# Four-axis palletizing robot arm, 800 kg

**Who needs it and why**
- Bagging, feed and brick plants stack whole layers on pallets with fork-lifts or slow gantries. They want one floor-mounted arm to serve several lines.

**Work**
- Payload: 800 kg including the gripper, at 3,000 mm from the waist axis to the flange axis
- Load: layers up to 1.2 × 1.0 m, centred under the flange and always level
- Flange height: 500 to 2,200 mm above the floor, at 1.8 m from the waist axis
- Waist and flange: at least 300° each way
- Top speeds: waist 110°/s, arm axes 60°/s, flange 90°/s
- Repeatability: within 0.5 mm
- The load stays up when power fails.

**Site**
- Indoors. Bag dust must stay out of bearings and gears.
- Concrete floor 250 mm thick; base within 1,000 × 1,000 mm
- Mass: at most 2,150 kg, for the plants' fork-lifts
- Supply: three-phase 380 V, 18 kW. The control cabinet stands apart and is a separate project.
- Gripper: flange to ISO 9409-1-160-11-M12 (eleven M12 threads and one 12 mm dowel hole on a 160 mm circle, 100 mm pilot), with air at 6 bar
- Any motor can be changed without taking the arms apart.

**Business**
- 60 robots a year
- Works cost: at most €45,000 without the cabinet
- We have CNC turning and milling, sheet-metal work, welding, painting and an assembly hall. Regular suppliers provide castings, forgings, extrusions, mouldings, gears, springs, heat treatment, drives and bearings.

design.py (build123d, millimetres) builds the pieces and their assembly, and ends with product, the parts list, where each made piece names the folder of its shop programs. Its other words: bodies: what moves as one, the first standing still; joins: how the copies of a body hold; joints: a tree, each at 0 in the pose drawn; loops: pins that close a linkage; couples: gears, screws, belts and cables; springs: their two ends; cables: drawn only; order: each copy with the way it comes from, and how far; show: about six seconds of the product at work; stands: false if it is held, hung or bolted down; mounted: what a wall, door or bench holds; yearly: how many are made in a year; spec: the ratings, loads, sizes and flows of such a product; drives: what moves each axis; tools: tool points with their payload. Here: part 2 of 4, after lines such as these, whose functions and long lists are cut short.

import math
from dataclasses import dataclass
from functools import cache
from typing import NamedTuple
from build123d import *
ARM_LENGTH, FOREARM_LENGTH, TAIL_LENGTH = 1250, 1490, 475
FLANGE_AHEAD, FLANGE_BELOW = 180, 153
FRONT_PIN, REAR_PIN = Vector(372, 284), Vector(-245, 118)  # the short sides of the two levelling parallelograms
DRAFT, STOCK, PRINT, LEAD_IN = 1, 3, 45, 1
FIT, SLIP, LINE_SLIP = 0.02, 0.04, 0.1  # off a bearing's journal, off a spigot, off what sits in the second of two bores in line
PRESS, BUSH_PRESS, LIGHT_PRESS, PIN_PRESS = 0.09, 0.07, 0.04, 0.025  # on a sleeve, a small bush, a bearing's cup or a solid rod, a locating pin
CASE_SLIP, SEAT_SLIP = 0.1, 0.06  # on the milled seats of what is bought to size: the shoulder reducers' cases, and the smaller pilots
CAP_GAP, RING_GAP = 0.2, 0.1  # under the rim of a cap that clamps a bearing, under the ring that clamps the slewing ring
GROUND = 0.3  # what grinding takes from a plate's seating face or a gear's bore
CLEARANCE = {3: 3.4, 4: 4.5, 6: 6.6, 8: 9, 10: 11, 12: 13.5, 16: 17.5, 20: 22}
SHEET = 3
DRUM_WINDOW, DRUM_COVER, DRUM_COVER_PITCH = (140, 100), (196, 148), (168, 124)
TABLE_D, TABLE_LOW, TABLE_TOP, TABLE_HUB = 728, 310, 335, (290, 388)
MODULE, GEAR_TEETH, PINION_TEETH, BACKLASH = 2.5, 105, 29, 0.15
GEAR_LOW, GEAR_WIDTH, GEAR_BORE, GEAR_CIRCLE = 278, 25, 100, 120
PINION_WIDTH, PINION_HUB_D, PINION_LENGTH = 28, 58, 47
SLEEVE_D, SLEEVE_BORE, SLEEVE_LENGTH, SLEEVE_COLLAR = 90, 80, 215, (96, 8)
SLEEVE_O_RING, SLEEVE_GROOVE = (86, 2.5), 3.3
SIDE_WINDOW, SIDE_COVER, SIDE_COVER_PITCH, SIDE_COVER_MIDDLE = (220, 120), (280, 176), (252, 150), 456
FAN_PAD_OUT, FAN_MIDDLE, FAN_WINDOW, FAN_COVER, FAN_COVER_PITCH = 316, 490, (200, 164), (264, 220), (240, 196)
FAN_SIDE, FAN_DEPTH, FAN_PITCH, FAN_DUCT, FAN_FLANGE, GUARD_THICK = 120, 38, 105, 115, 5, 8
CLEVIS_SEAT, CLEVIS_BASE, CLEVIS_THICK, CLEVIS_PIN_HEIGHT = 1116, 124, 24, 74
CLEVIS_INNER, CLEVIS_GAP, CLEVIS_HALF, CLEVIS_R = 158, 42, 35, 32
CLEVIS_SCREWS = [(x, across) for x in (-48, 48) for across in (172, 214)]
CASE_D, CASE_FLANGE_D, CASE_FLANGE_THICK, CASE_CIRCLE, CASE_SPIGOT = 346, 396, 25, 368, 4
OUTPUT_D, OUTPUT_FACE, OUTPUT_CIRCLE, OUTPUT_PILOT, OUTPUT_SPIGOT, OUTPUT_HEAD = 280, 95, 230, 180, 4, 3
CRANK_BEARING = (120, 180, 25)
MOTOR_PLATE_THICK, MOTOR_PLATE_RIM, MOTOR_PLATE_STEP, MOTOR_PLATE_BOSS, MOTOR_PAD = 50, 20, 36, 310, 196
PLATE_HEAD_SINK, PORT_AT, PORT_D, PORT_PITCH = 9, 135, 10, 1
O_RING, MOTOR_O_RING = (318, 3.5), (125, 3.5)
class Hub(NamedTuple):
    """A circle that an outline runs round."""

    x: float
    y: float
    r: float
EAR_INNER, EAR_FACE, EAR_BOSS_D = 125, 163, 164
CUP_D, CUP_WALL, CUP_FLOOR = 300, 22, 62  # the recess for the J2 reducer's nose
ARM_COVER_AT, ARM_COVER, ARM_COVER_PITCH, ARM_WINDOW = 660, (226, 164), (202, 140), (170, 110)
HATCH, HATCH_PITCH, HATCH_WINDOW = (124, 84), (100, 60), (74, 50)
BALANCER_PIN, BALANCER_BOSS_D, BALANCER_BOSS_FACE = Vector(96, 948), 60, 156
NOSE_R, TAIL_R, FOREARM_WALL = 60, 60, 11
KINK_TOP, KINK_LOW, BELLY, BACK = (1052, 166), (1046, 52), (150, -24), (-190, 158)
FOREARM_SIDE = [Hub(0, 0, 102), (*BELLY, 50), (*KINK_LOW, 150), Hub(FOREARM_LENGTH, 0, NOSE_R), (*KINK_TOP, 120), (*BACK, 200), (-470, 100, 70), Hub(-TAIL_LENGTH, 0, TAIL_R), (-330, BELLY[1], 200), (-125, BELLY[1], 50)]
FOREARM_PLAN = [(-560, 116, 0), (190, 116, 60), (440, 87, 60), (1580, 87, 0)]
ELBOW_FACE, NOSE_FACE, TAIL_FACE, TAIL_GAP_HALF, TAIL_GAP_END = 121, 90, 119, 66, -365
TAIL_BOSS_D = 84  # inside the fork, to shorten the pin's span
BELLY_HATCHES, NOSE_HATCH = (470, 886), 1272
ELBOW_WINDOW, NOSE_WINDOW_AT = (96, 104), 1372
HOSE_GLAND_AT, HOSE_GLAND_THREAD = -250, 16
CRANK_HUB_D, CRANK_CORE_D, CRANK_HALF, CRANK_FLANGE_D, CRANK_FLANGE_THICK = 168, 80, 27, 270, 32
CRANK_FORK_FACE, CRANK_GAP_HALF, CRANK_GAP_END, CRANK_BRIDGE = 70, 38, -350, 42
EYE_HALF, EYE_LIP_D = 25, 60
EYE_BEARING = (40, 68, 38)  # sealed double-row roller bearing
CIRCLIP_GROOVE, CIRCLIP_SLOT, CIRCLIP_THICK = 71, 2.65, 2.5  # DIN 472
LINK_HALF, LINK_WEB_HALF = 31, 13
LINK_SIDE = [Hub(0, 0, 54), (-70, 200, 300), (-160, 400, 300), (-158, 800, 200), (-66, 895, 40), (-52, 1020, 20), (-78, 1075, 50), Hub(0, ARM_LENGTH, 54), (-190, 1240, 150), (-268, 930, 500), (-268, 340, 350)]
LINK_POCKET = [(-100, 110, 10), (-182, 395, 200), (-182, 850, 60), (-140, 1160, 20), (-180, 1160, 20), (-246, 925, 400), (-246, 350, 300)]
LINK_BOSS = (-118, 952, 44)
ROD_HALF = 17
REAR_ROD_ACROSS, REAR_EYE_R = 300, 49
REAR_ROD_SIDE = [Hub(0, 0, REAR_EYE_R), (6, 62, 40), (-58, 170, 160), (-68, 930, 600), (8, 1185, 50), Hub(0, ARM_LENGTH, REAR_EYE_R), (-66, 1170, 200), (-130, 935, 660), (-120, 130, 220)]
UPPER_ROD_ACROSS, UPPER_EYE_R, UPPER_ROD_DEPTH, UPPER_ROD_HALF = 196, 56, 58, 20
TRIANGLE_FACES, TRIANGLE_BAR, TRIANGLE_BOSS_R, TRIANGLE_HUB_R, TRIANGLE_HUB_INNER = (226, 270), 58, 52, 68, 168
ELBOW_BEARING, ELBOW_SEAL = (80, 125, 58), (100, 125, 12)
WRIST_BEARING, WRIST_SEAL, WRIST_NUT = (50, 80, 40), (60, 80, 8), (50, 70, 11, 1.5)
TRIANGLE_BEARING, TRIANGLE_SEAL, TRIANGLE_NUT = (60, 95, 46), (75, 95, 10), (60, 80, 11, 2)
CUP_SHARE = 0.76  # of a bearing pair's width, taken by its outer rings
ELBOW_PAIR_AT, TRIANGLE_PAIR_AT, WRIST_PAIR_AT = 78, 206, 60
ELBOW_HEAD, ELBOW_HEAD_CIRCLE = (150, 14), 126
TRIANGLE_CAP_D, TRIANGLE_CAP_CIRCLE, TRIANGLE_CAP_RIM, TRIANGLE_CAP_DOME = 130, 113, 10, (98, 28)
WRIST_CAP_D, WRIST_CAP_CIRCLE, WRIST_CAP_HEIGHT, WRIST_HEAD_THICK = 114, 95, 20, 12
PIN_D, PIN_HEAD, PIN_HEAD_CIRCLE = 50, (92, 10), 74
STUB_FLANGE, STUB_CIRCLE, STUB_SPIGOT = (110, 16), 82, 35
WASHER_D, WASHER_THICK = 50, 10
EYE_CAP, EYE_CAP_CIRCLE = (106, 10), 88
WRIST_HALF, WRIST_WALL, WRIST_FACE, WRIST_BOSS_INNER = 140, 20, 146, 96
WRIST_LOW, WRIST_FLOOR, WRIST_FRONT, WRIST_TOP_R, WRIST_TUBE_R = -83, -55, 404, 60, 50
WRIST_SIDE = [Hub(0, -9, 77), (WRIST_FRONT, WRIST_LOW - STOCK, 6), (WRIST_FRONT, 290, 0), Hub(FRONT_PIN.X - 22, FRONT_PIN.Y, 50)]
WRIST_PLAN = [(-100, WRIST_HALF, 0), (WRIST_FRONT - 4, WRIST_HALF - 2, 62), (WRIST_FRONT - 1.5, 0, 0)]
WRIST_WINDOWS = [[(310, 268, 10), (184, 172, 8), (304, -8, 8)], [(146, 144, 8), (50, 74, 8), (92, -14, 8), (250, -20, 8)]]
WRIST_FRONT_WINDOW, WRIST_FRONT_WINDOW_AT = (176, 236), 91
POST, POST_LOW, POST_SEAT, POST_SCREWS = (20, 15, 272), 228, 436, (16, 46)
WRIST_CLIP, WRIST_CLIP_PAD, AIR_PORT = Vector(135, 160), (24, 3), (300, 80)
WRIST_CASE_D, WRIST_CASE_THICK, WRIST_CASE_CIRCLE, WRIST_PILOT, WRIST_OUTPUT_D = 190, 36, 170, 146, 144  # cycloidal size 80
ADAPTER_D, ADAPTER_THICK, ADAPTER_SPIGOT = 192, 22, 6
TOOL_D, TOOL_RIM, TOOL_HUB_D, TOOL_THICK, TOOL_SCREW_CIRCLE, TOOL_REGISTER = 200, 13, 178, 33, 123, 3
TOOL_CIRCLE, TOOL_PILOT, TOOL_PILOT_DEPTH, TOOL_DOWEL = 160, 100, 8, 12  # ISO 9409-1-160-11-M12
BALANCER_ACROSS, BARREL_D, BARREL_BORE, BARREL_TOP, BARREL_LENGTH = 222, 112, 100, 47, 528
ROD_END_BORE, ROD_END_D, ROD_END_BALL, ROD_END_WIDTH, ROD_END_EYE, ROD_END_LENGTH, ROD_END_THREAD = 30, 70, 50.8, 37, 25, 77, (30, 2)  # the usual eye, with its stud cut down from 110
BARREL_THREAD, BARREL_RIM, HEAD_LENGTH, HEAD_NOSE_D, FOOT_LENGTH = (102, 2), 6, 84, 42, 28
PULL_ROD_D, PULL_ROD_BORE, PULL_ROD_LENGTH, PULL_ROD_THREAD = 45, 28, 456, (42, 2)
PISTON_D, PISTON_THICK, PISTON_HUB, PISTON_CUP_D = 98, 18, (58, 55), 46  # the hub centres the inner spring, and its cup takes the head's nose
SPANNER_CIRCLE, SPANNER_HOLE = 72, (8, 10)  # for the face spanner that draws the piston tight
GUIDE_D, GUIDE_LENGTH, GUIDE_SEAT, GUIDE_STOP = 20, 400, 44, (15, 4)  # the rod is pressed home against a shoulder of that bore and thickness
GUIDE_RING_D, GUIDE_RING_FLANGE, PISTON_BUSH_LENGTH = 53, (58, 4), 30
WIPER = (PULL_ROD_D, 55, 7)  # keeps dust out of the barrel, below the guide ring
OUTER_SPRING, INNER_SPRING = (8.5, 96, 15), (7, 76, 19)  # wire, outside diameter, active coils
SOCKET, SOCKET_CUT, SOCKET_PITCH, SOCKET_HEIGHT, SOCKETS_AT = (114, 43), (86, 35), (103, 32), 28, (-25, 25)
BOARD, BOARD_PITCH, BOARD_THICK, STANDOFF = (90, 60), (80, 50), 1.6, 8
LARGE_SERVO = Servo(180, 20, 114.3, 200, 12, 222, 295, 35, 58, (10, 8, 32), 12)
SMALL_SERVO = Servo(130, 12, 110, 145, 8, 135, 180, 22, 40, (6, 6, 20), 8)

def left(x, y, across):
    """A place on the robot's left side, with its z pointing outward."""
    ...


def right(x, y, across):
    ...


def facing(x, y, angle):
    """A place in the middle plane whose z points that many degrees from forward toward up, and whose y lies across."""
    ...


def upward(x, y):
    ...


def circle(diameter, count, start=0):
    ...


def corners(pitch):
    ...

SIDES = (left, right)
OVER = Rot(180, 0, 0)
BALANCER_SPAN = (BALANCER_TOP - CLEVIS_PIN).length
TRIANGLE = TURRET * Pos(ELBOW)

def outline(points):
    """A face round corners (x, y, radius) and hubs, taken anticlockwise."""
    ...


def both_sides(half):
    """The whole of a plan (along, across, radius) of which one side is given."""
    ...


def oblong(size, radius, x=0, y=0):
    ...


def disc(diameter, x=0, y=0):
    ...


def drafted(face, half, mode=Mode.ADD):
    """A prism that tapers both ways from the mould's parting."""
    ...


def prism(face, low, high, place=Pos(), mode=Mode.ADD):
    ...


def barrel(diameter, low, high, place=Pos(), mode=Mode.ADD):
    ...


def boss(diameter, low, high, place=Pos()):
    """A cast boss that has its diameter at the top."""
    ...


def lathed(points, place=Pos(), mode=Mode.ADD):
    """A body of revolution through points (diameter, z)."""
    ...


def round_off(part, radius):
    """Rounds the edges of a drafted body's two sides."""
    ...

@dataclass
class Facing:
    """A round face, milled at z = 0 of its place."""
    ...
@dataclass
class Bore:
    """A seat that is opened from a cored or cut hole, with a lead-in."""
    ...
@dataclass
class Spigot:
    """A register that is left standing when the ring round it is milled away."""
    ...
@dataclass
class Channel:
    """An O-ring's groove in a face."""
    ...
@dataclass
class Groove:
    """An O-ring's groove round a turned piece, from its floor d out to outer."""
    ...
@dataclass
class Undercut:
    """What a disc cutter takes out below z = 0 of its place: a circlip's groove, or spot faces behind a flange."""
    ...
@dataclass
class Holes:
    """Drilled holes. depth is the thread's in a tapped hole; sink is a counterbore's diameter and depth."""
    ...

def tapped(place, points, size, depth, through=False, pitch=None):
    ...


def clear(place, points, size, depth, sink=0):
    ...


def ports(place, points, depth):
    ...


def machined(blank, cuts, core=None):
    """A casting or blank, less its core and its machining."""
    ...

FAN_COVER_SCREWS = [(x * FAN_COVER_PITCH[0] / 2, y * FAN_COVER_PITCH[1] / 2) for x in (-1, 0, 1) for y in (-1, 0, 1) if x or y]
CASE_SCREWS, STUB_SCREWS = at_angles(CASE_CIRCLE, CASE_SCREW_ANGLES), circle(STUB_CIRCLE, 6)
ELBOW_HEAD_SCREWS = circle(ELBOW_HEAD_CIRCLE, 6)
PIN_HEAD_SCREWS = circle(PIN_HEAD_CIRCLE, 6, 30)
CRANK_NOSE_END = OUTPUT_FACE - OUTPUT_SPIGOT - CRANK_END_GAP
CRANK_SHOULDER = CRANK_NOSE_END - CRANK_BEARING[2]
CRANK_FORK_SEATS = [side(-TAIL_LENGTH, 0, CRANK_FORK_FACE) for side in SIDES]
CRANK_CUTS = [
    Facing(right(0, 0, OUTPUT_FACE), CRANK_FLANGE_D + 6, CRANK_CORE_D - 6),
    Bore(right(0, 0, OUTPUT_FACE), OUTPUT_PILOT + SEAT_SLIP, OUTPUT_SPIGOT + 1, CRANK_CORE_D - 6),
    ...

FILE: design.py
@cache
def crank_skin():
    with BuildPart() as skin:
        drafted(outline([Hub(0, 0, CRANK_HUB_D / 2 - 2), Hub(-TAIL_LENGTH + 100, 0, TAIL_R - 6)]), CRANK_HALF)
        drafted(outline([Hub(-TAIL_LENGTH, 0, TAIL_R), (CRANK_GAP_END + CRANK_BRIDGE, -TAIL_R - 4, 12), (CRANK_GAP_END + CRANK_BRIDGE, TAIL_R + 4, 12)]), CRANK_FORK_FACE - 3)
        boss(2 * TAIL_R - 12, -10, STOCK, CRANK_FORK_SEATS[0])
        boss(2 * TAIL_R - 12, -10, 0, CRANK_FORK_SEATS[1])
        drafted(disc(CRANK_HUB_D), CUP_FLOOR - 6)
        boss(CRANK_BEARING[0] + 18, 0, CRANK_SHOULDER + STOCK, left(0, 0, 0))
        boss(CRANK_BEARING[0] + 2 * STOCK, 0, CRANK_NOSE_END + STOCK, left(0, 0, 0))
        boss(CRANK_HUB_D - 3, 0, OUTPUT_FACE - 10)
        boss(CRANK_FLANGE_D, OUTPUT_FACE - CRANK_FLANGE_THICK, OUTPUT_FACE + STOCK)
    return skin.part


@cache
def crank_core():
    with BuildPart() as core:
        barrel(CRANK_CORE_D, -OUTPUT_FACE - 35, OUTPUT_FACE + 35)
        prism(oblong((220, 200), 0, CRANK_GAP_END - 110), -CRANK_GAP_HALF, CRANK_GAP_HALF)
        barrel(PIN_D - 2 * STOCK, -CRANK_FORK_FACE - 30, CRANK_FORK_FACE + 30, Pos(-TAIL_LENGTH, 0))
    return core.part


def make_crank():
    return machined(crank_skin(), CRANK_CUTS, crank_core())


def eye_cuts(x, y, radius):
    """The seat of a link's bearing: it goes in from the left against a lip, and a circlip holds it."""
    face = left(x, y, EYE_HALF)
    return [Facing(face, 2 * radius + 6, EYE_LIP_D - 6), Bore(face, EYE_BEARING[1], EYE_HALF + EYE_BEARING[2] / 2, EYE_LIP_D - 2, 0.5),
            Undercut(left(x, y, EYE_BEARING[2] / 2 + CIRCLIP_SLOT), CIRCLIP_GROOVE, CIRCLIP_SLOT)]


def eye_bosses(ends, radius):
    for x, y in ends:
        boss(2 * radius, 0, EYE_HALF + STOCK, left(x, y, 0))
        boss(2 * radius, 0, EYE_HALF, right(x, y, 0))


@cache
def eye_cores(ends):
    with BuildPart() as cores:
        for x, y in ends:
            barrel(EYE_LIP_D, -EYE_HALF - 30, EYE_HALF + 30, Pos(x, y))
    return cores.part


ROD_ENDS, UPPER_ROD_ENDS = ((0, 0), (0, ARM_LENGTH)), ((0, 0), (FOREARM_LENGTH, 0))
LINK_CUTS = [cut for x, y in ROD_ENDS for cut in eye_cuts(x, y, 54)]


@cache
def drive_link_skin():
    with BuildPart() as skin:
        drafted(outline(LINK_SIDE), LINK_HALF - 3)
        round_off(skin.part, 6)
        for way in (1, -1):
            extrude(Pos(0, 0, way * (LINK_HALF - 3)) * outline(LINK_POCKET), amount=LINK_HALF - 3 - LINK_WEB_HALF, dir=(0, 0, -way), taper=8, mode=Mode.SUBTRACT)
        for side in SIDES:
            boss(LINK_BOSS[2], 0, LINK_HALF + 3, side(LINK_BOSS[0], LINK_BOSS[1], 0))
    return skin.part


def make_drive_link():
    return machined(drive_link_skin(), LINK_CUTS, eye_cores(ROD_ENDS))


# Levelling rods and triangle

REAR_ROD_CUTS = [cut for x, y in ROD_ENDS for cut in eye_cuts(x, y, REAR_EYE_R)]
EYE_CAP_SCREWS = circle(EYE_CAP_CIRCLE, 6, 20)
UPPER_ROD_CUTS = [*[cut for x, y in UPPER_ROD_ENDS for cut in eye_cuts(x, y, UPPER_EYE_R)], tapped(left(FOREARM_LENGTH, 0, EYE_HALF), EYE_CAP_SCREWS, 6, 14)]


@cache
def rear_rod_skin():
    with BuildPart() as skin:
        drafted(outline(REAR_ROD_SIDE), ROD_HALF)
        round_off(skin.part, 7)
        eye_bosses(ROD_ENDS, REAR_EYE_R)
    return skin.part


def make_rear_rod():
    return machined(rear_rod_skin(), REAR_ROD_CUTS, eye_cores(ROD_ENDS))


@cache
def upper_rod_skin():
    half, neck, eye = UPPER_ROD_DEPTH / 2, 105, UPPER_EYE_R - 2
    with BuildPart() as skin:
        drafted(outline([Hub(0, 0, eye), (neck, -half, 120), (FOREARM_LENGTH - neck, -half, 120), Hub(FOREARM_LENGTH, 0, eye), (FOREARM_LENGTH - neck, half, 120), (neck, half, 120)]), UPPER_ROD_HALF)
        round_off(skin.part, 14)
        eye_bosses(UPPER_ROD_ENDS, UPPER_EYE_R)
    return skin.part


def make_upper_rod():
    return machined(upper_rod_skin(), UPPER_ROD_CUTS, eye_cores(UPPER_ROD_ENDS))


TRIANGLE_MIDDLE, TRIANGLE_HALF = sum(TRIANGLE_FACES) / 2, (TRIANGLE_FACES[1] - TRIANGLE_FACES[0]) / 2
TRIANGLE_CASTING = TRIANGLE * Pos(0, 0, -TRIANGLE_MIDDLE)
TRIANGLE_HUB_SEAT, TRIANGLE_SEAL_SEAT = left(0, 0, TRIANGLE_HALF), right(0, 0, TRIANGLE_MIDDLE - TRIANGLE_HUB_INNER)
TRIANGLE_PIN_SEATS = [left(FRONT_PIN.X, FRONT_PIN.Y, TRIANGLE_HALF), right(REAR_PIN.X, REAR_PIN.Y, TRIANGLE_HALF)]
ELBOW_CUP_HALF, TRIANGLE_CUP_HALF, WRIST_CUP_HALF = (round(pair[2] * CUP_SHARE / 2) for pair in (ELBOW_BEARING, TRIANGLE_BEARING, WRIST_BEARING))
ELBOW_CORE_D, TRIANGLE_CORE_D, WRIST_CORE_D = ELBOW_BEARING[1] - 11, TRIANGLE_BEARING[1] - 9, WRIST_BEARING[1] - 8
TRIANGLE_CAP_SCREWS = circle(TRIANGLE_CAP_CIRCLE, 6)
TRIANGLE_CUTS = [
    Facing(TRIANGLE_HUB_SEAT, 2 * TRIANGLE_HUB_R + 6, TRIANGLE_CORE_D - 6),
    Bore(TRIANGLE_HUB_SEAT, TRIANGLE_BEARING[1], TRIANGLE_FACES[1] - TRIANGLE_PAIR_AT + TRIANGLE_CUP_HALF, TRIANGLE_CORE_D - 2),
    tapped(TRIANGLE_HUB_SEAT, TRIANGLE_CAP_SCREWS, 6, 14),
    Facing(TRIANGLE_SEAL_SEAT, 2 * TRIANGLE_HUB_R + 6, TRIANGLE_CORE_D - 6),
    Bore(TRIANGLE_SEAL_SEAT, TRIANGLE_SEAL[1], TRIANGLE_SEAL[2] + 1, TRIANGLE_CORE_D - 2),
    *[cut for seat in TRIANGLE_PIN_SEATS for cut in (
        Facing(seat, 2 * TRIANGLE_BOSS_R + 6), Bore(seat, PIN_D, 2 * TRIANGLE_HALF + 0.5, PIN_D - 2 * STOCK), tapped(seat, PIN_HEAD_SCREWS, 6, 14))],
]


@cache
def triangle_skin():
    ends = [Vector(0, 0), FRONT_PIN, REAR_PIN]
    with BuildPart() as skin:
        for start, end in zip(ends, ends[1:] + ends[:1]):
            with BuildPart() as bar:
                drafted(outline([Hub(start.X, start.Y, TRIANGLE_BAR / 2), Hub(end.X, end.Y, TRIANGLE_BAR / 2)]), TRIANGLE_HALF - 2)
                round_off(bar.part, 13)
        for seat in (TRIANGLE_HUB_SEAT, TRIANGLE_SEAL_SEAT):
            height = abs(seat.position.Z) + STOCK
            boss(2 * TRIANGLE_HUB_R - 2 * height * math.tan(math.radians(DRAFT)), STOCK - height, STOCK, seat)
        for seat in TRIANGLE_PIN_SEATS:
            boss(2 * TRIANGLE_BOSS_R, -TRIANGLE_HALF, STOCK, seat)
            boss(2 * TRIANGLE_BOSS_R, TRIANGLE_HALF, 2 * TRIANGLE_HALF, seat * OVER)
    return skin.part


@cache
def triangle_core():
    with BuildPart() as core:
        barrel(TRIANGLE_CORE_D, -TRIANGLE_HALF - 35, TRIANGLE_MIDDLE - TRIANGLE_HUB_INNER + 35)
        for pin in (FRONT_PIN, REAR_PIN):
            barrel(PIN_D - 2 * STOCK, -TRIANGLE_HALF - 30, TRIANGLE_HALF + 30, Pos(pin))
    return core.part


def make_triangle():
    return machined(triangle_skin(), TRIANGLE_CUTS, triangle_core())


# Forearm: its X runs from the elbow to the wrist

def under(start, end, x):
    """A hatch's seat on the forearm's underside, between two corners of its outline."""
    run = Vector(*end) - Vector(*start)
    spot = Vector(*start) + run * ((x - start[0]) / run.X)
    return facing(spot.X, spot.Y, math.degrees(math.atan2(run.Y, run.X)) - 90) * Pos(0, 0, -2)


NOSE_SLOPE = math.atan2(KINK_LOW[1], FOREARM_LENGTH - KINK_LOW[0]) + math.asin(NOSE_R / math.dist(KINK_LOW, (FOREARM_LENGTH, 0)))
NOSE_LOW = (FOREARM_LENGTH - NOSE_R * math.sin(NOSE_SLOPE), -NOSE_R * math.cos(NOSE_SLOPE))
FOREARM_HATCH_SEATS = [*[under(BELLY, KINK_LOW, x) for x in BELLY_HATCHES], under(KINK_LOW, NOSE_LOW, NOSE_HATCH)]
FOREARM_HATCH_HOLES = [tapped(seat, corners(HATCH_PITCH), 6, FOREARM_WALL + 1, True) for seat in FOREARM_HATCH_SEATS]
TAIL_GLAND_SEAT = facing(HOSE_GLAND_AT, -22, -90)
FOREARM_CLIP_HOLES = [tapped(under(BACK, KINK_TOP, x) * Pos(0, 0, FOREARM_WALL + 4), [(0, 13)], 6, FOREARM_WALL + 2, True) for x in BELLY_HATCHES]
FOREARM_JIG_HOLES = [*FOREARM_HATCH_HOLES, *FOREARM_CLIP_HOLES, tapped(TAIL_GLAND_SEAT, [(0, 0)], HOSE_GLAND_THREAD, FOREARM_WALL, True, 1.5)]
ELBOW_SEATS, NOSE_SEATS = [side(0, 0, ELBOW_FACE) for side in SIDES], [side(FOREARM_LENGTH, 0, NOSE_FACE) for side in SIDES]
TAIL_SEATS = [side(-TAIL_LENGTH, 0, TAIL_FACE) for side in SIDES]
FOREARM_CUTS = [
    *[cut for seat in ELBOW_SEATS for cut in (Facing(seat, 182, ELBOW_CORE_D - 6), Bore(seat, ELBOW_BEARING[1] - LIGHT_PRESS, ELBOW_FACE - ELBOW_PAIR_AT + ELBOW_CUP_HALF, ELBOW_CORE_D - 2))],
    *[cut for seat in NOSE_SEATS for cut in (Facing(seat, 2 * NOSE_R - 6, WRIST_CORE_D - 6), Bore(seat, WRIST_BEARING[1] - LIGHT_PRESS, NOSE_FACE - WRIST_PAIR_AT + WRIST_CUP_HALF, WRIST_CORE_D - 2))],
    Facing(TAIL_SEATS[0], 2 * TAIL_R - 14),
    *[Bore(seat, PIN_D, TAIL_FACE - CRANK_GAP_HALF + 1, PIN_D - 2 * STOCK) for seat in TAIL_SEATS],
    tapped(TAIL_SEATS[0], PIN_HEAD_SCREWS, 6, 14),
]


@cache
def forearm_skin():
    with BuildPart() as skin:
        drafted(outline(FOREARM_SIDE), ELBOW_FACE + 10)
        prism(outline(both_sides(FOREARM_PLAN)[::-1]), -300, 300, upward(0, 0), Mode.INTERSECT)
        round_off(skin.part, 8)
        for seat in ELBOW_SEATS:
            boss(176, -15, STOCK, seat)
        for seat in NOSE_SEATS:
            boss(2 * NOSE_R - 14, -15, STOCK, seat)
        boss(2 * TAIL_R - 22, -15, STOCK, TAIL_SEATS[0])
        boss(2 * TAIL_R - 22, -15, 0, TAIL_SEATS[1])
    return skin.part


@cache
def forearm_core():
    with BuildPart() as room:
        prism(offset(outline(FOREARM_SIDE), -FOREARM_WALL - 2, mode=Mode.PRIVATE).face(), -ELBOW_FACE, ELBOW_FACE)
        plan = [(max(along, TAIL_GAP_END + 16), across - FOREARM_WALL, r) for along, across, r in FOREARM_PLAN]
        prism(outline(both_sides(plan)[::-1]), -300, 300, upward(0, 0), Mode.INTERSECT)
        barrel(ELBOW_BEARING[1] + 36, -ELBOW_FACE, ELBOW_FACE, mode=Mode.SUBTRACT)
        barrel(2 * NOSE_R, -ELBOW_FACE, ELBOW_FACE, Pos(FOREARM_LENGTH, 0), Mode.SUBTRACT)
    with BuildPart() as gap:
        prism(oblong((210, 280), 0, TAIL_GAP_END - 105, 40), -TAIL_GAP_HALF, TAIL_GAP_HALF)
        for side in SIDES:
            barrel(TAIL_BOSS_D, CRANK_GAP_HALF, TAIL_GAP_HALF, side(-TAIL_LENGTH, 0, 0), Mode.SUBTRACT)
    with BuildPart() as core:
        add([room.part, gap.part])
        barrel(ELBOW_CORE_D, -ELBOW_FACE - PRINT, ELBOW_FACE + PRINT)
        barrel(WRIST_CORE_D, -NOSE_FACE - PRINT, NOSE_FACE + PRINT, Pos(FOREARM_LENGTH, 0))
        barrel(PIN_D - 2 * STOCK, -TAIL_FACE - PRINT, TAIL_FACE + PRINT, Pos(-TAIL_LENGTH, 0))
        for seat in FOREARM_HATCH_SEATS:
            prism(oblong((HATCH[0] + 4, HATCH[1] + 4), 8), 0, PRINT, seat)
            prism(oblong(HATCH_WINDOW, 12), -25, 1, seat)
        prism(oblong(ELBOW_WINDOW, 24), -30, 70, facing(122, -36, -62))  # the harness comes in here
        prism(oblong((70, 70), 20), -30, PRINT, facing(NOSE_WINDOW_AT, 88, 76))  # and leaves here
        prism(oblong((44, 44), 8), 0, PRINT, TAIL_GLAND_SEAT)
    return core.part


def make_forearm():
    return machined(forearm_skin(), FOREARM_CUTS + FOREARM_JIG_HOLES, forearm_core())


# Wrist housing

WRIST_SEATS = [side(0, 0, WRIST_FACE) for side in SIDES]
WRIST_PIN_SEAT = left(FRONT_PIN.X, FRONT_PIN.Y, WRIST_FACE)
WRIST_REDUCER_SEAT, ADAPTER_SEAT = upward(FLANGE_AHEAD, WRIST_LOW) * OVER, upward(FLANGE_AHEAD, WRIST_FLOOR)
WRIST_CAP_SCREWS, WRIST_CASE_SCREWS, ADAPTER_SCREWS = circle(WRIST_CAP_CIRCLE, 6, 10), circle(WRIST_CASE_CIRCLE, 12, 15), circle(WRIST_CASE_CIRCLE, 4)
POST_PAD = facing(POST_SEAT, POST_LOW, 0)
WRIST_CLIP_SEAT = Pos(WRIST_CLIP.X, WRIST_CLIP.Y, WRIST_WALL + WRIST_CLIP_PAD[1] - WRIST_HALF)
AIR_PORT_HOLE = ports(upward(AIR_PORT[0], WRIST_FLOOR - STOCK), [(0, -AIR_PORT[1])], WRIST_FLOOR - WRIST_LOW)
WRIST_JIG_HOLES = [tapped(POST_PAD, [(x, 0) for x in POST_SCREWS], 6, 14), tapped(left(WRIST_CLIP.X, WRIST_CLIP.Y, WRIST_HALF), [(0, 0)], 6, WRIST_WALL + WRIST_CLIP_PAD[1], True), AIR_PORT_HOLE]
WRIST_HOUSING_CUTS = [
    *[cut for seat in WRIST_SEATS for cut in (
        Facing(seat, WRIST_CAP_D + 20), Bore(seat, WRIST_SEAL[0], WRIST_FACE - WRIST_BOSS_INNER + 1, WRIST_SEAL[0] - 2 * STOCK), tapped(seat, WRIST_CAP_SCREWS, 6, 16))],
    Facing(WRIST_PIN_SEAT, 2 * WRIST_TOP_R + 6),
    Bore(WRIST_PIN_SEAT, PIN_D, STUB_SPIGOT + 3, PIN_D - 2 * STOCK),
    tapped(WRIST_PIN_SEAT, STUB_SCREWS, 10, 20),
    Facing(WRIST_REDUCER_SEAT, WRIST_CASE_D + 4, WRIST_PILOT - 12),
    Bore(WRIST_REDUCER_SEAT, WRIST_PILOT + SEAT_SLIP, WRIST_FLOOR - WRIST_LOW + STOCK + 1, WRIST_PILOT - 2 * STOCK),
    tapped(WRIST_REDUCER_SEAT, WRIST_CASE_SCREWS, 8, 17),
    Facing(ADAPTER_SEAT, ADAPTER_D + 10, WRIST_PILOT - 12),
    tapped(ADAPTER_SEAT, ADAPTER_SCREWS, 8, 17),
]


@cache
def wrist_housing_skin():
    with BuildPart() as skin:
        drafted(outline(WRIST_SIDE), WRIST_HALF + 5)
        prism(outline(both_sides(WRIST_PLAN)[::-1]), -300, 400, upward(0, 0), Mode.INTERSECT)
        drafted(disc(2 * WRIST_TUBE_R + 2, FRONT_PIN.X, FRONT_PIN.Y), WRIST_HALF + 2)
        boss(2 * WRIST_TOP_R, -WRIST_FACE, STOCK, WRIST_PIN_SEAT)
        for seat in WRIST_SEATS:
            boss(WRIST_CAP_D + 14, -15, STOCK, seat)
    with BuildPart() as whole:
        add(skin.part)
        prism(oblong((70, POST[0] + 12), 4, 28), -45, 0, POST_PAD)
    return whole.part


@cache
def wrist_housing_core():
    inner = WRIST_HALF - WRIST_WALL
    with BuildPart() as room:
        prism(outline([(-120, -125, 0), (74, -125, 0), (74, WRIST_FLOOR - 3, 4), (WRIST_FRONT - 18, WRIST_FLOOR - 3, 10), (WRIST_FRONT - 18, 380, 0), (-120, 380, 0)]), -inner, inner)
        prism(outline([(-200, -inner, 0), (WRIST_FRONT - 21, 1 - inner, 44), (WRIST_FRONT - 21, inner - 1, 44), (-200, inner, 0)]), -300, 400, upward(0, 0), Mode.INTERSECT)
        barrel(2 * WRIST_TUBE_R - 8, -inner, inner, Pos(FRONT_PIN), Mode.SUBTRACT)
        barrel(ADAPTER_D + 4, -20, STOCK, ADAPTER_SEAT, Mode.SUBTRACT)
        barrel(WRIST_CLIP_PAD[0], -WRIST_WALL, 0, WRIST_CLIP_SEAT, Mode.SUBTRACT)
        for side in SIDES:
            barrel(WRIST_CAP_D, WRIST_BOSS_INNER, inner, side(0, 0, 0), Mode.SUBTRACT)
    with BuildPart() as core:
        add(room.part)
        for window in WRIST_WINDOWS:
            prism(outline(window), -WRIST_HALF - 25, WRIST_HALF + 25)
        prism(oblong(WRIST_FRONT_WINDOW[::-1], 22), -40, PRINT, facing(WRIST_FRONT, WRIST_FRONT_WINDOW_AT, 0))
        barrel(WRIST_SEAL[0] - 2 * STOCK, -WRIST_FACE - PRINT, WRIST_FACE + PRINT)
        barrel(WRIST_PILOT - 2 * STOCK, -40, PRINT, WRIST_REDUCER_SEAT)
        barrel(PIN_D - 2 * STOCK, -WRIST_FACE - PRINT, WRIST_FACE + PRINT, Pos(FRONT_PIN))
    return core.part


def make_wrist_housing():
    return machined(wrist_housing_skin(), WRIST_HOUSING_CUTS + WRIST_JIG_HOLES, wrist_housing_core())


# Turned pieces

@dataclass
class Round:
    """A turned piece: steps (diameter, from, to) up its axis, outside and inside. threads: (male, diameter, pitch, from, to)."""

    outside: list
    inside: list = ()
    threads: list = ()
    cuts: list = ()
    grooves: list = ()
    edge: float = 0.8

    def contour(self, steps, way):
        """The points (diameter, z) of one side, with every outside corner chamfered."""
        points = []
        for k, (d, start, end) in enumerate(steps):
            before, after = (steps[j][0] if 0 <= j < len(steps) else None for j in (k - 1, k + 1))
            for z, other, into in ((start, before, 1), (end, after, -1)):
                edge = 0 if not d else self.edge if other is None else min(self.edge, max(way * (d - other), 0) / 4)
                points += [(d - 2 * way * edge, z), (d, z + into * edge)][::into] if edge > 0.35 else [(d, z)]
        return list(dict.fromkeys(points))

    def shape(self):
        bore = self.inside or [(0, self.outside[0][1], self.outside[-1][2])]
        with BuildPart() as part:
            lathed(self.contour(self.outside, 1) + self.contour(bore, -1)[::-1])
            for feature in (*self.grooves, *self.cuts):
                feature.cut()
        return part.part

    def listed(self):
        return [{"male": male, "d": d, "pitch": pitch, "from": (0, 0, start), "to": (0, 0, end)} for male, d, pitch, start, end in self.threads]


def tube(outer, inner, start, end):
    return Round([(outer, start, end)], [(inner, start, end)])


def end_thread(z, way=1):
    """The M12 hole for an end washer's screw."""
    return tapped(Pos(0, 0, z) * (Pos() if way > 0 else OVER), [(0, 0)], 12, 24)


SLEEVE_END = SLEEVE_COLLAR[1] - SLEEVE_LENGTH
SLEEVE_SEAL = Groove(SLEEVE_END + 8, SLEEVE_O_RING[0], SLEEVE_GROOVE, SLEEVE_D)  # closes the grease room in the reducer's bore
CABLE_SLEEVE = Round([(SLEEVE_D - 1, SLEEVE_END, TABLE_LOW - TABLE_TOP), (SLEEVE_D + PRESS, TABLE_LOW - TABLE_TOP, 0), (SLEEVE_COLLAR[0], 0, SLEEVE_COLLAR[1])],
                     [(SLEEVE_BORE, SLEEVE_END, SLEEVE_COLLAR[1])], grooves=[SLEEVE_SEAL], edge=1)

# The elbow's and the wrist's shafts, spacers and sleeves count from the middle of the arm toward its left.
ELBOW_INNER, ELBOW_OUTER = ELBOW_PAIR_AT - ELBOW_BEARING[2] / 2, ELBOW_PAIR_AT + ELBOW_BEARING[2] / 2
TRIANGLE_INNER, TRIANGLE_OUTER = TRIANGLE_PAIR_AT - TRIANGLE_BEARING[2] / 2, TRIANGLE_PAIR_AT + TRIANGLE_BEARING[2] / 2
ELBOW_STEP, ELBOW_END = EAR_FACE - 7, TRIANGLE_OUTER + TRIANGLE_NUT[2] + 3
ELBOW_HEAD_HOLES = clear(Pos(0, 0, -EAR_FACE - ELBOW_HEAD[1]) * OVER, ELBOW_HEAD_SCREWS, 10, ELBOW_HEAD[1])
ELBOW_SHAFT = Round([(ELBOW_HEAD[0], -EAR_FACE - ELBOW_HEAD[1], -EAR_FACE), (ELBOW_SEAL[0] - SLIP, -EAR_FACE, -ELBOW_OUTER), (ELBOW_BEARING[0] - FIT, -ELBOW_OUTER, ELBOW_STEP),
                     (TRIANGLE_BEARING[0], ELBOW_STEP, ELBOW_END)], threads=[(True, TRIANGLE_NUT[0], TRIANGLE_NUT[3], ELBOW_END, TRIANGLE_OUTER - 4)], cuts=[ELBOW_HEAD_HOLES], edge=1)
ELBOW_SPACER = tube(ELBOW_BEARING[0] + 14, ELBOW_BEARING[0] + 0.5, -ELBOW_INNER, ELBOW_INNER)
ELBOW_SLEEVE = Round([(ELBOW_SEAL[0] - LINE_SLIP, ELBOW_OUTER, EAR_FACE + 2), (TRIANGLE_SEAL[0], EAR_FACE + 2, TRIANGLE_INNER)],
                     [(ELBOW_BEARING[0], ELBOW_OUTER, ELBOW_STEP + 2), (TRIANGLE_BEARING[0] + 0.5, ELBOW_STEP + 2, TRIANGLE_INNER)])
CAP_SPIGOT = TRIANGLE_PAIR_AT + TRIANGLE_CUP_HALF - TRIANGLE_FACES[1] - CAP_GAP
TRIANGLE_CAP_HOLES = clear(Pos(0, 0, TRIANGLE_CAP_RIM), TRIANGLE_CAP_SCREWS, 6, TRIANGLE_CAP_RIM, sink=6)
TRIANGLE_CAP = Round([(TRIANGLE_BEARING[1] - SLIP, CAP_SPIGOT, 0), (TRIANGLE_CAP_D, 0, TRIANGLE_CAP_RIM), (TRIANGLE_CAP_DOME[0], TRIANGLE_CAP_RIM, TRIANGLE_CAP_DOME[1])],
                     [(TRIANGLE_NUT[1] + 5, CAP_SPIGOT, TRIANGLE_CAP_DOME[1] - 8), (0, TRIANGLE_CAP_DOME[1] - 8, TRIANGLE_CAP_DOME[1])], cuts=[TRIANGLE_CAP_HOLES])

WRIST_INNER, WRIST_OUTER, WRIST_NUT_AT = WRIST_PAIR_AT - WRIST_BEARING[2] / 2, WRIST_PAIR_AT + WRIST_BEARING[2] / 2, WRIST_FACE + 2
WRIST_END = WRIST_NUT_AT + WRIST_NUT[2] + 2
WRIST_HEAD_HOLES = clear(Pos(0, 0, -WRIST_FACE - WRIST_HEAD_THICK) * OVER, WRIST_CAP_SCREWS, 6, WRIST_HEAD_THICK)
WRIST_SHAFT = Round([(WRIST_CAP_D, -WRIST_FACE - WRIST_HEAD_THICK, -WRIST_FACE), (WRIST_SEAL[0] - SLIP, -WRIST_FACE, -WRIST_OUTER), (WRIST_BEARING[0], -WRIST_OUTER, WRIST_END)],
                    threads=[(True, WRIST_NUT[0], WRIST_NUT[3], WRIST_END, WRIST_NUT_AT - 3)], cuts=[WRIST_HEAD_HOLES], edge=1)
WRIST_SPACER = tube(WRIST_BEARING[0] + 10, WRIST_BEARING[0] + 0.5, -WRIST_INNER, WRIST_INNER)
WRIST_SLEEVE = tube(WRIST_SEAL[0] - LINE_SLIP, WRIST_BEARING[0] + 0.1, WRIST_OUTER, WRIST_NUT_AT)
WRIST_CAP_HOLES = clear(Pos(0, 0, WRIST_CAP_HEIGHT), WRIST_CAP_SCREWS, 6, WRIST_CAP_HEIGHT, sink=6)
WRIST_CAP = Round([(WRIST_CAP_D, 0, WRIST_CAP_HEIGHT)], [(WRIST_NUT[1] + 4, 0, WRIST_CAP_HEIGHT - 3), (0, WRIST_CAP_HEIGHT - 3, WRIST_CAP_HEIGHT)], cuts=[WRIST_CAP_HOLES], edge=1.5)

# A pin's z = 0 is the face that its flange is screwed to. Its journal ends just short, so that the end washer clamps the bearing.
BEARING_HALF, JOURNAL_D, JOURNAL_LENGTH = EYE_BEARING[2] / 2, EYE_BEARING[0] - FIT, EYE_BEARING[2] - 0.5
STUB_SHOULDER, TRIANGLE_PIN_SHOULDER = UPPER_ROD_ACROSS - BEARING_HALF - WRIST_FACE, UPPER_ROD_ACROSS + BEARING_HALF - TRIANGLE_FACES[1]
STUB_HOLES = clear(Pos(0, 0, STUB_FLANGE[1]), STUB_SCREWS, 10, STUB_FLANGE[1], sink=7)
STUB_PIN = Round([(PIN_D - SLIP, -STUB_SPIGOT, 0), (STUB_FLANGE[0], 0, STUB_FLANGE[1]), (PIN_D, STUB_FLANGE[1], STUB_SHOULDER), (JOURNAL_D, STUB_SHOULDER, STUB_SHOULDER + JOURNAL_LENGTH)],
                 cuts=[end_thread(STUB_SHOULDER + JOURNAL_LENGTH), STUB_HOLES])
PIN_HEAD_HOLES = clear(Pos(0, 0, PIN_HEAD[1]), PIN_HEAD_SCREWS, 6, PIN_HEAD[1], sink=6)


def headed_pin(shoulder, end):
    return Round([(JOURNAL_D, end, shoulder), (PIN_D - SLIP, shoulder, 0), (PIN_HEAD[0], 0, PIN_HEAD[1])], cuts=[end_thread(end, -1), PIN_HEAD_HOLES])


TRIANGLE_PIN = headed_pin(TRIANGLE_PIN_SHOULDER, TRIANGLE_PIN_SHOULDER - JOURNAL_LENGTH)
TAIL_PIN, CRANK_PIN = (headed_pin(BEARING_HALF - face, -2 * face - 1) for face in (TAIL_FACE, CRANK_FORK_FACE))
TAIL_SLEEVE, CRANK_SLEEVE = (tube(PIN_D - LINE_SLIP, EYE_BEARING[0], BEARING_HALF, face + 2) for face in (TAIL_FACE, CRANK_FORK_FACE))
EYE_CAP_HOLES = clear(Pos(0, 0, EYE_CAP[1]), EYE_CAP_SCREWS, 6, EYE_CAP[1], sink=6)
EYE_COVER = Round([(EYE_CAP[0], 0, EYE_CAP[1])], [(EYE_LIP_D, 0, 6), (0, 6, EYE_CAP[1])], cuts=[EYE_CAP_HOLES], edge=1.5)
SUNK_HEAD = 2.24 * 12  # ISO 10642 M12
END_WASHER = tube(WASHER_D, CLEARANCE[12], 0, WASHER_THICK)

ADAPTER_TOP = Pos(0, 0, ADAPTER_THICK)
ADAPTER_HOLES = clear(ADAPTER_TOP, ADAPTER_SCREWS, 8, ADAPTER_THICK, sink=9)
WRIST_ADAPTER = Round([(WRIST_PILOT - SLIP, -ADAPTER_SPIGOT, 0), (ADAPTER_D, 0, ADAPTER_THICK)], [(60, -ADAPTER_SPIGOT, ADAPTER_THICK - 5), (SMALL_SERVO.pilot, ADAPTER_THICK - 5, ADAPTER_THICK)],
                      cuts=[ADAPTER_HOLES, tapped(ADAPTER_TOP, circle(SMALL_SERVO.circle, 4, 45), SMALL_SERVO.screw, 15)])
TOOL_SCREWS = circle(TOOL_SCREW_CIRCLE, 8, 22.5)
TOOL_HOLES = clear(OVER, TOOL_SCREWS, 10, TOOL_THICK - TOOL_REGISTER, sink=11)

TOOL_FLANGE = Round([(TOOL_D, 0, TOOL_RIM), (TOOL_HUB_D, TOOL_RIM, TOOL_THICK)],
                    [(TOOL_PILOT, 0, TOOL_PILOT_DEPTH), (40, TOOL_PILOT_DEPTH, TOOL_THICK - TOOL_REGISTER), (WRIST_OUTPUT_D, TOOL_THICK - TOOL_REGISTER, TOOL_THICK)],
                    cuts=[TOOL_HOLES, tapped(OVER, circle(TOOL_CIRCLE, 12)[1:], 12, 18), Holes(OVER, circle(TOOL_CIRCLE, 12)[:1], TOOL_DOWEL, 18, through=False, reamed=True)])

# Balancer: the head's z = 0 is its top, the other pieces stand on z = 0. Head, foot and piston are screwed home with thread lock.
TUBE_LENGTH, THREAD_DEPTH, RUN_OUT = BARREL_LENGTH - 2 * BARREL_RIM, FOOT_LENGTH - BARREL_RIM + 4, 5
STUD_DEPTH = ROD_END_LENGTH - BARREL_TOP + 3
BARREL_MOUTH = [(BARREL_THREAD[0] + 1, 0, RUN_OUT), (BARREL_THREAD[0], RUN_OUT, THREAD_DEPTH)]
BARREL = Round([(BARREL_D, 0, TUBE_LENGTH)], [*BARREL_MOUTH, (BARREL_BORE, THREAD_DEPTH, TUBE_LENGTH - THREAD_DEPTH), *[(d, TUBE_LENGTH - b, TUBE_LENGTH - a) for d, a, b in BARREL_MOUTH[::-1]]],
               [(False, *BARREL_THREAD, RUN_OUT, THREAD_DEPTH), (False, *BARREL_THREAD, TUBE_LENGTH - RUN_OUT, TUBE_LENGTH - THREAD_DEPTH)], edge=0.5)
GUIDE_TOP = GUIDE_SEAT - HEAD_LENGTH
BARREL_HEAD = Round([(HEAD_NOSE_D, -HEAD_LENGTH, -FOOT_LENGTH), (BARREL_THREAD[0], -FOOT_LENGTH, -BARREL_RIM), (BARREL_D, -BARREL_RIM, 0)],
                    [(GUIDE_D - LIGHT_PRESS, -HEAD_LENGTH, GUIDE_TOP), (GUIDE_STOP[0], GUIDE_TOP, GUIDE_TOP + GUIDE_STOP[1]), (PULL_ROD_BORE, GUIDE_TOP + GUIDE_STOP[1], -STUD_DEPTH),
                     (ROD_END_THREAD[0], -STUD_DEPTH, 0)],
                    [(True, *BARREL_THREAD, -FOOT_LENGTH, 1 - BARREL_RIM - RUN_OUT), (False, *ROD_END_THREAD, 0, -STUD_DEPTH)], edge=1)
BARREL_FOOT = Round([(BARREL_D, 0, BARREL_RIM), (BARREL_THREAD[0], BARREL_RIM, FOOT_LENGTH)], [(WIPER[1], 0, WIPER[2]), (GUIDE_RING_D, WIPER[2], FOOT_LENGTH)], [(True, *BARREL_THREAD, FOOT_LENGTH, BARREL_RIM + RUN_OUT - 1)], edge=1)
GUIDE_RING_LENGTH = FOOT_LENGTH - WIPER[2]
GUIDE_RING = Round([(GUIDE_RING_D + PRESS, 0, GUIDE_RING_LENGTH), (GUIDE_RING_FLANGE[0], GUIDE_RING_LENGTH, GUIDE_RING_LENGTH + GUIDE_RING_FLANGE[1])],
                   [(PULL_ROD_D + 0.2, 0, GUIDE_RING_LENGTH + GUIDE_RING_FLANGE[1])], edge=0.5)
PISTON_AT, BUSH_AT, BUSH_D = PULL_ROD_LENGTH - PISTON_THICK, PULL_ROD_LENGTH - PISTON_BUSH_LENGTH, PULL_ROD_BORE + 2
PULL_ROD = Round([(PULL_ROD_D, 0, PISTON_AT), (PULL_ROD_THREAD[0], PISTON_AT, PULL_ROD_LENGTH)], [(ROD_END_THREAD[0], 0, STUD_DEPTH), (PULL_ROD_BORE, STUD_DEPTH, BUSH_AT), (BUSH_D, BUSH_AT, PULL_ROD_LENGTH)],
                 [(True, *PULL_ROD_THREAD, PULL_ROD_LENGTH, PISTON_AT + RUN_OUT - 1), (False, *ROD_END_THREAD, 0, STUD_DEPTH)], edge=0.5)
PISTON_LENGTH, SPRING_SEAT = PISTON_HUB[1] + PISTON_THICK, PISTON_AT + PISTON_HUB[1]
SPANNER_HOLES = Holes(Pos(0, 0, PISTON_LENGTH), circle(SPANNER_CIRCLE, 2), *SPANNER_HOLE, through=False)
PISTON = Round([(PISTON_HUB[0], 0, PISTON_HUB[1]), (PISTON_D, PISTON_HUB[1], PISTON_LENGTH)],
               [(PULL_ROD_THREAD[0] + 0.5, 0, RUN_OUT), (PULL_ROD_THREAD[0], RUN_OUT, PISTON_THICK), (PISTON_CUP_D, PISTON_THICK, PISTON_LENGTH)],
               [(False, *PULL_ROD_THREAD, RUN_OUT, PISTON_THICK)], [SPANNER_HOLES], edge=0.4)
PISTON_BUSH = tube(BUSH_D + BUSH_PRESS, GUIDE_D + 0.2, 0, PISTON_BUSH_LENGTH)
BALL_INNER, BALL_OUTER = BALANCER_ACROSS - ROD_END_WIDTH / 2, BALANCER_ACROSS + ROD_END_WIDTH / 2
BALANCER_SHAFT = Round([(ROD_END_BORE - LINE_SLIP, 0.5 - BALL_OUTER, BALL_OUTER - 0.5)], cuts=[end_thread(BALL_OUTER - 0.5), end_thread(0.5 - BALL_OUTER, -1)])
BALANCER_SPACER = tube(ROD_END_BORE + 10, ROD_END_BORE + 0.5, BALANCER_BOSS_FACE, BALL_INNER)
CLEVIS_PIN_SCREWS = circle(44, 2, 90)
CLEVIS_PIN_HOLES = clear(Pos(0, 0, 6), CLEVIS_PIN_SCREWS, 6, 6)
CLEVIS_BOLT = Round([(ROD_END_BORE - SLIP, -2 * CLEVIS_HALF - 2, 0), (58, 0, 6)], cuts=[CLEVIS_PIN_HOLES])
GUIDE_ROD = Round([(GUIDE_D, 0, GUIDE_LENGTH)])
SPRING_FITTED = 2 * BARREL_TOP + SPRING_SEAT + BARREL_LENGTH - FOOT_LENGTH - BALANCER_SPAN


def make_cable_sleeve():
    return CABLE_SLEEVE.shape()


def make_elbow_shaft():
    return ELBOW_SHAFT.shape()


def make_elbow_spacer():
    return ELBOW_SPACER.shape()


def make_elbow_sleeve():
    return ELBOW_SLEEVE.shape()


def make_triangle_cap():
    return TRIANGLE_CAP.shape()


def make_wrist_shaft():
    return WRIST_SHAFT.shape()


def make_wrist_spacer():
    return WRIST_SPACER.shape()


def make_wrist_sleeve():
    return WRIST_SLEEVE.shape()


def make_wrist_cap():
    return WRIST_CAP.shape()


def make_stub_pin():
    return STUB_PIN.shape()


def make_triangle_pin():
    return TRIANGLE_PIN.shape()


def make_tail_pin():
    return TAIL_PIN.shape()


def make_crank_pin():
    return CRANK_PIN.shape()


def make_tail_sleeve():
    return TAIL_SLEEVE.shape()


def make_crank_sleeve():
    return CRANK_SLEEVE.shape()


def make_eye_cover():
    return EYE_COVER.shape()


def make_wrist_adapter():
    return WRIST_ADAPTER.shape()


def make_tool_flange():
    return TOOL_FLANGE.shape()


def make_barrel():
    return BARREL.shape()


def make_barrel_head():
    return BARREL_HEAD.shape()


def make_barrel_foot():
    return BARREL_FOOT.shape()


def make_guide_ring():
    return GUIDE_RING.shape()


def make_pull_rod():
    return PULL_ROD.shape()


def make_piston():
    return PISTON.shape()


def make_piston_bush():
    return PISTON_BUSH.shape()


def make_guide_rod():
    return GUIDE_ROD.shape()


def make_balancer_shaft():
    return BALANCER_SHAFT.shape()


def make_balancer_spacer():
    return BALANCER_SPACER.shape()


def make_clevis_bolt():
    return CLEVIS_BOLT.shape()


def make_end_washer():
    with BuildPart() as washer:
        add(END_WASHER.shape())
        lathed([(0, WASHER_THICK), (SUNK_HEAD, WASHER_THICK), (0, WASHER_THICK - SUNK_HEAD / 2)], mode=Mode.SUBTRACT)
    return washer.part


def coil_spring(wire, outside, _):
    with BuildPart() as spring:
        barrel(outside, 0, SPRING_FITTED)
        barrel(outside - 2 * wire, 0, SPRING_FITTED, mode=Mode.SUBTRACT)
    return spring.part


def make_outer_spring():
    return coil_spring(*OUTER_SPRING)


def make_inner_spring():
    return coil_spring(*INNER_SPRING)


# Clevis: its origin is the pin's middle, and its Z points toward the arm.

CLEVIS_TOP = upward(0, CLEVIS_THICK - CLEVIS_PIN_HEIGHT)
CLEVIS_POINTS = [(x, across - BALANCER_ACROSS) for x, across in CLEVIS_SCREWS]
CLEVIS_HOLES = clear(CLEVIS_TOP * Pos(0, 0, 2), CLEVIS_POINTS, 12, CLEVIS_THICK + 2, sink=3)
CLEVIS_CUTS = [
    Facing(upward(0, -CLEVIS_PIN_HEIGHT) * Pos(0, (CLEVIS_INNER + CLEVIS_HALF - BALANCER_ACROSS) / 2) * OVER, CLEVIS_BASE + 44, 0, STOCK + 1),
    CLEVIS_HOLES,
    Facing(left(0, 0, CLEVIS_HALF), 2 * CLEVIS_R),
    Bore(left(0, 0, CLEVIS_HALF), ROD_END_BORE, 2 * CLEVIS_HALF + 1, 0, 0.5),
    tapped(left(0, 0, CLEVIS_HALF), CLEVIS_PIN_SCREWS, 6, CLEVIS_HALF - CLEVIS_GAP / 2, True),
]


@cache
def clevis_skin():
    base = oblong((CLEVIS_BASE, CLEVIS_THICK + STOCK + 2), 2, 0, (CLEVIS_THICK - STOCK) / 2 - CLEVIS_PIN_HEIGHT)
    with BuildPart() as skin:
        extrude(base, amount=BALANCER_ACROSS - CLEVIS_INNER, taper=DRAFT)
        extrude(-base, amount=CLEVIS_HALF - 1, taper=DRAFT)
        drafted(outline([(-CLEVIS_R - 3, 10 - CLEVIS_PIN_HEIGHT, 0), (CLEVIS_R + 3, 10 - CLEVIS_PIN_HEIGHT, 0), Hub(0, 0, CLEVIS_R)]), CLEVIS_HALF - 1)
        boss(2 * CLEVIS_R - 4, -5, STOCK, left(0, 0, CLEVIS_HALF))
    return skin.part


@cache
def clevis_core():
    with BuildPart() as core:
        prism(oblong((2 * CLEVIS_R + 60, 110), 4, 0, CLEVIS_THICK - CLEVIS_PIN_HEIGHT + 57), -CLEVIS_GAP / 2, CLEVIS_GAP / 2)
    return core.part


def make_clevis():
    return machined(clevis_skin(), CLEVIS_CUTS, clevis_core())


# Motor plate: its z = 0 lies on the reducer's flange.

MOTOR_FACE = MOTOR_PLATE_THICK - GROUND
MOTOR_PLATE_HOLES = clear(Pos(0, 0, MOTOR_PLATE_RIM), CASE_SCREWS, 12, MOTOR_PLATE_RIM, sink=PLATE_HEAD_SINK)
MOTOR_PLATE_PORTS = ports(Pos(0, 0, MOTOR_PLATE_STEP), circle(2 * PORT_AT, 2, 90), MOTOR_PLATE_STEP - CASE_SPIGOT)
O_RING_DEPTH, O_RING_GROOVE = 2.7, 5


@dataclass
class Pad:
    """A square pad that is left standing when the face round it is milled down."""

    place: Location
    side: float
    corner: float
    height: float
    outer: float

    def cut(self):
        prism(disc(self.outer) - oblong((self.side, self.side), self.corner), -self.height, 0, self.place, Mode.SUBTRACT)


MOTOR_PLATE_CUTS = [
    Bore(OVER, CASE_D + CASE_SLIP, CASE_SPIGOT, LARGE_SERVO.pilot - 2 * STOCK),
    Bore(Pos(0, 0, CASE_SPIGOT) * OVER, LARGE_SERVO.pilot + SEAT_SLIP, MOTOR_PLATE_THICK - CASE_SPIGOT + 0.5, LARGE_SERVO.pilot - 2 * STOCK, 0),
    Channel(Pos(0, 0, CASE_SPIGOT) * OVER, O_RING[0] - 1, O_RING_GROOVE, O_RING_DEPTH),
    Channel(Pos(0, 0, MOTOR_FACE), MOTOR_O_RING[0] + 1, O_RING_GROOVE, O_RING_DEPTH),  # stretches its ring, which so stays in while the motor goes on
    Pad(Pos(0, 0, MOTOR_FACE), MOTOR_PAD, 14, MOTOR_FACE - MOTOR_PLATE_STEP, CASE_FLANGE_D + 4),
    Spigot(Pos(0, 0, MOTOR_PLATE_STEP), MOTOR_PLATE_BOSS, MOTOR_PLATE_STEP - MOTOR_PLATE_RIM, CASE_FLANGE_D + 4, 2),
    MOTOR_PLATE_HOLES,
    MOTOR_PLATE_PORTS,
    tapped(Pos(0, 0, MOTOR_FACE), circle(LARGE_SERVO.circle, 4, 45), LARGE_SERVO.screw, 24),
]


def make_motor_plate():
    with BuildPart() as plate:
        barrel(CASE_FLANGE_D, 0, MOTOR_FACE)
    return machined(plate.part, MOTOR_PLATE_CUTS)


# Waist gears

GEAR_HOLES = clear(Pos(0, 0, GEAR_WIDTH), circle(GEAR_CIRCLE, 6), 8, GEAR_WIDTH, sink=9)
GEAR_BLANK = Round([(MODULE * (GEAR_TEETH + 2), 0, GEAR_WIDTH)], [(GEAR_BORE, 0, GEAR_WIDTH)], cuts=[GEAR_HOLES], edge=0.5)
PINION_BLANK = Round([(MODULE * (PINION_TEETH + 2), 0, PINION_WIDTH), (PINION_HUB_D, PINION_WIDTH, PINION_LENGTH)], [(LARGE_SERVO.shaft, 0, PINION_LENGTH)], edge=0.5)


def hub_keyway(servo):
    """How far a DIN 6885 keyway reaches from the hub's axis."""
    return servo.shaft / 2 + servo.key[1] * 0.4 + 0.1


def gear_outline(teeth):
    """Involute teeth of 20 degrees; one is centred on +x."""
    pitch, pressure = MODULE * teeth / 2, math.radians(20)
    base, root, tip = pitch * math.cos(pressure), pitch - 1.25 * MODULE, pitch + MODULE + 0.3

    def flank(radius, tooth, way):
        lean = math.acos(min(base / radius, 1))
        half = (math.pi * MODULE / 2 - BACKLASH / 2) / (2 * pitch) + math.tan(pressure) - pressure - math.tan(lean) + lean
        return Vector(radius, 0).rotate(Axis.Z, 360 * tooth / teeth + way * math.degrees(half))

    radii = (root, pitch - 0.1 * MODULE, tip)
    with BuildSketch(mode=Mode.PRIVATE) as sketch:
        with BuildLine():
            for k in range(teeth):
                ThreePointArc(*[flank(r, k, -1) for r in radii])
                Line(flank(tip, k, -1), flank(tip, k, 1))
                ThreePointArc(*[flank(r, k, 1) for r in radii[::-1]])
                Line(flank(root, k, 1), flank(root, k + 1, -1))
        make_face()
    return sketch.face()


def make_centre_gear():
    with BuildPart() as gear:
        add(GEAR_BLANK.shape())
        prism(gear_outline(GEAR_TEETH), -1, GEAR_WIDTH + 1, mode=Mode.INTERSECT)
    return gear.part


def make_waist_pinion():
    with BuildPart() as pinion:
        add(PINION_BLANK.shape())
        prism(gear_outline(PINION_TEETH), -1, PINION_LENGTH + 1, mode=Mode.INTERSECT)
        prism(oblong((hub_keyway(LARGE_SERVO), LARGE_SERVO.key[0]), 0, hub_keyway(LARGE_SERVO) / 2), 0, PINION_LENGTH, mode=Mode.SUBTRACT)
    return pinion.part


# Covers

@dataclass
class Cover:
    """A laser-cut cover: its screw holes, further holes (x, y, diameter) and oblong cut-outs (size, x, y)."""

    size: tuple
    screws: list
    screw: int
    holes: list = ()
    windows: list = ()

    def round_holes(self):
        return [*[(x, y, CLEARANCE[self.screw]) for x, y in self.screws], *self.holes]

    def shape(self):
        with BuildPart() as cover:
            with BuildSketch():
                RectangleRounded(*self.size, COVER_CORNER)
                for x, y, d in self.round_holes():
                    with Locations((x, y)):
                        Circle(d / 2, mode=Mode.SUBTRACT)
                for size, x, y in self.windows:
                    with Locations((x, y)):
                        RectangleRounded(*size, WINDOW_CORNER, mode=Mode.SUBTRACT)
            extrude(amount=SHEET)
        return cover.part


COVER_CORNER, WINDOW_CORNER = 6, 2
SOCKET_SCREWS = [(x, y + at) for at in SOCKETS_AT for x, y in corners(SOCKET_PITCH)]
PAD_COVER = Cover(DRUM_COVER, corners(DRUM_COVER_PITCH), 8)
BATTERY_COVER = Cover(DRUM_COVER, corners(DRUM_COVER_PITCH), 8, [(x, y, CLEARANCE[3]) for x, y in corners(BOARD_PITCH)])
CONNECTOR_PLATE = Cover(DRUM_COVER, corners(DRUM_COVER_PITCH), 8, [(x, y, CLEARANCE[4]) for x, y in SOCKET_SCREWS], [(SOCKET_CUT, 0, at) for at in SOCKETS_AT])
FAN_PLATE = Cover(FAN_COVER, FAN_COVER_SCREWS, 6, [(0, 0, FAN_DUCT), *[(x, y, CLEARANCE[4]) for x, y in corners((FAN_PITCH, FAN_PITCH))]])
SIDE_PLATE = Cover(SIDE_COVER, corners(SIDE_COVER_PITCH), 8)
ARM_PLATE = Cover(ARM_COVER, corners(ARM_COVER_PITCH), 6)
HATCH_PLATE = Cover(HATCH, corners(HATCH_PITCH), 6)


def make_pad_cover():
    return PAD_COVER.shape()


def make_battery_cover():
    return BATTERY_COVER.shape()


def make_connector_plate():
    return CONNECTOR_PLATE.shape()


def make_fan_plate():
    return FAN_PLATE.shape()


def make_side_plate():
    return SIDE_PLATE.shape()


def make_arm_plate():
    return ARM_PLATE.shape()


def make_hatch_plate():
    return HATCH_PLATE.shape()


HOSE_POST_HOLES = clear(Pos(0, 0, POST[1]), [(x, 0) for x in POST_SCREWS], 6, POST[1])


def make_hose_post():
    with BuildPart() as post:
        Box(POST[2], POST[0], POST[1], align=(Align.MIN, Align.CENTER, Align.MIN))
        HOSE_POST_HOLES.cut()
    return post.part
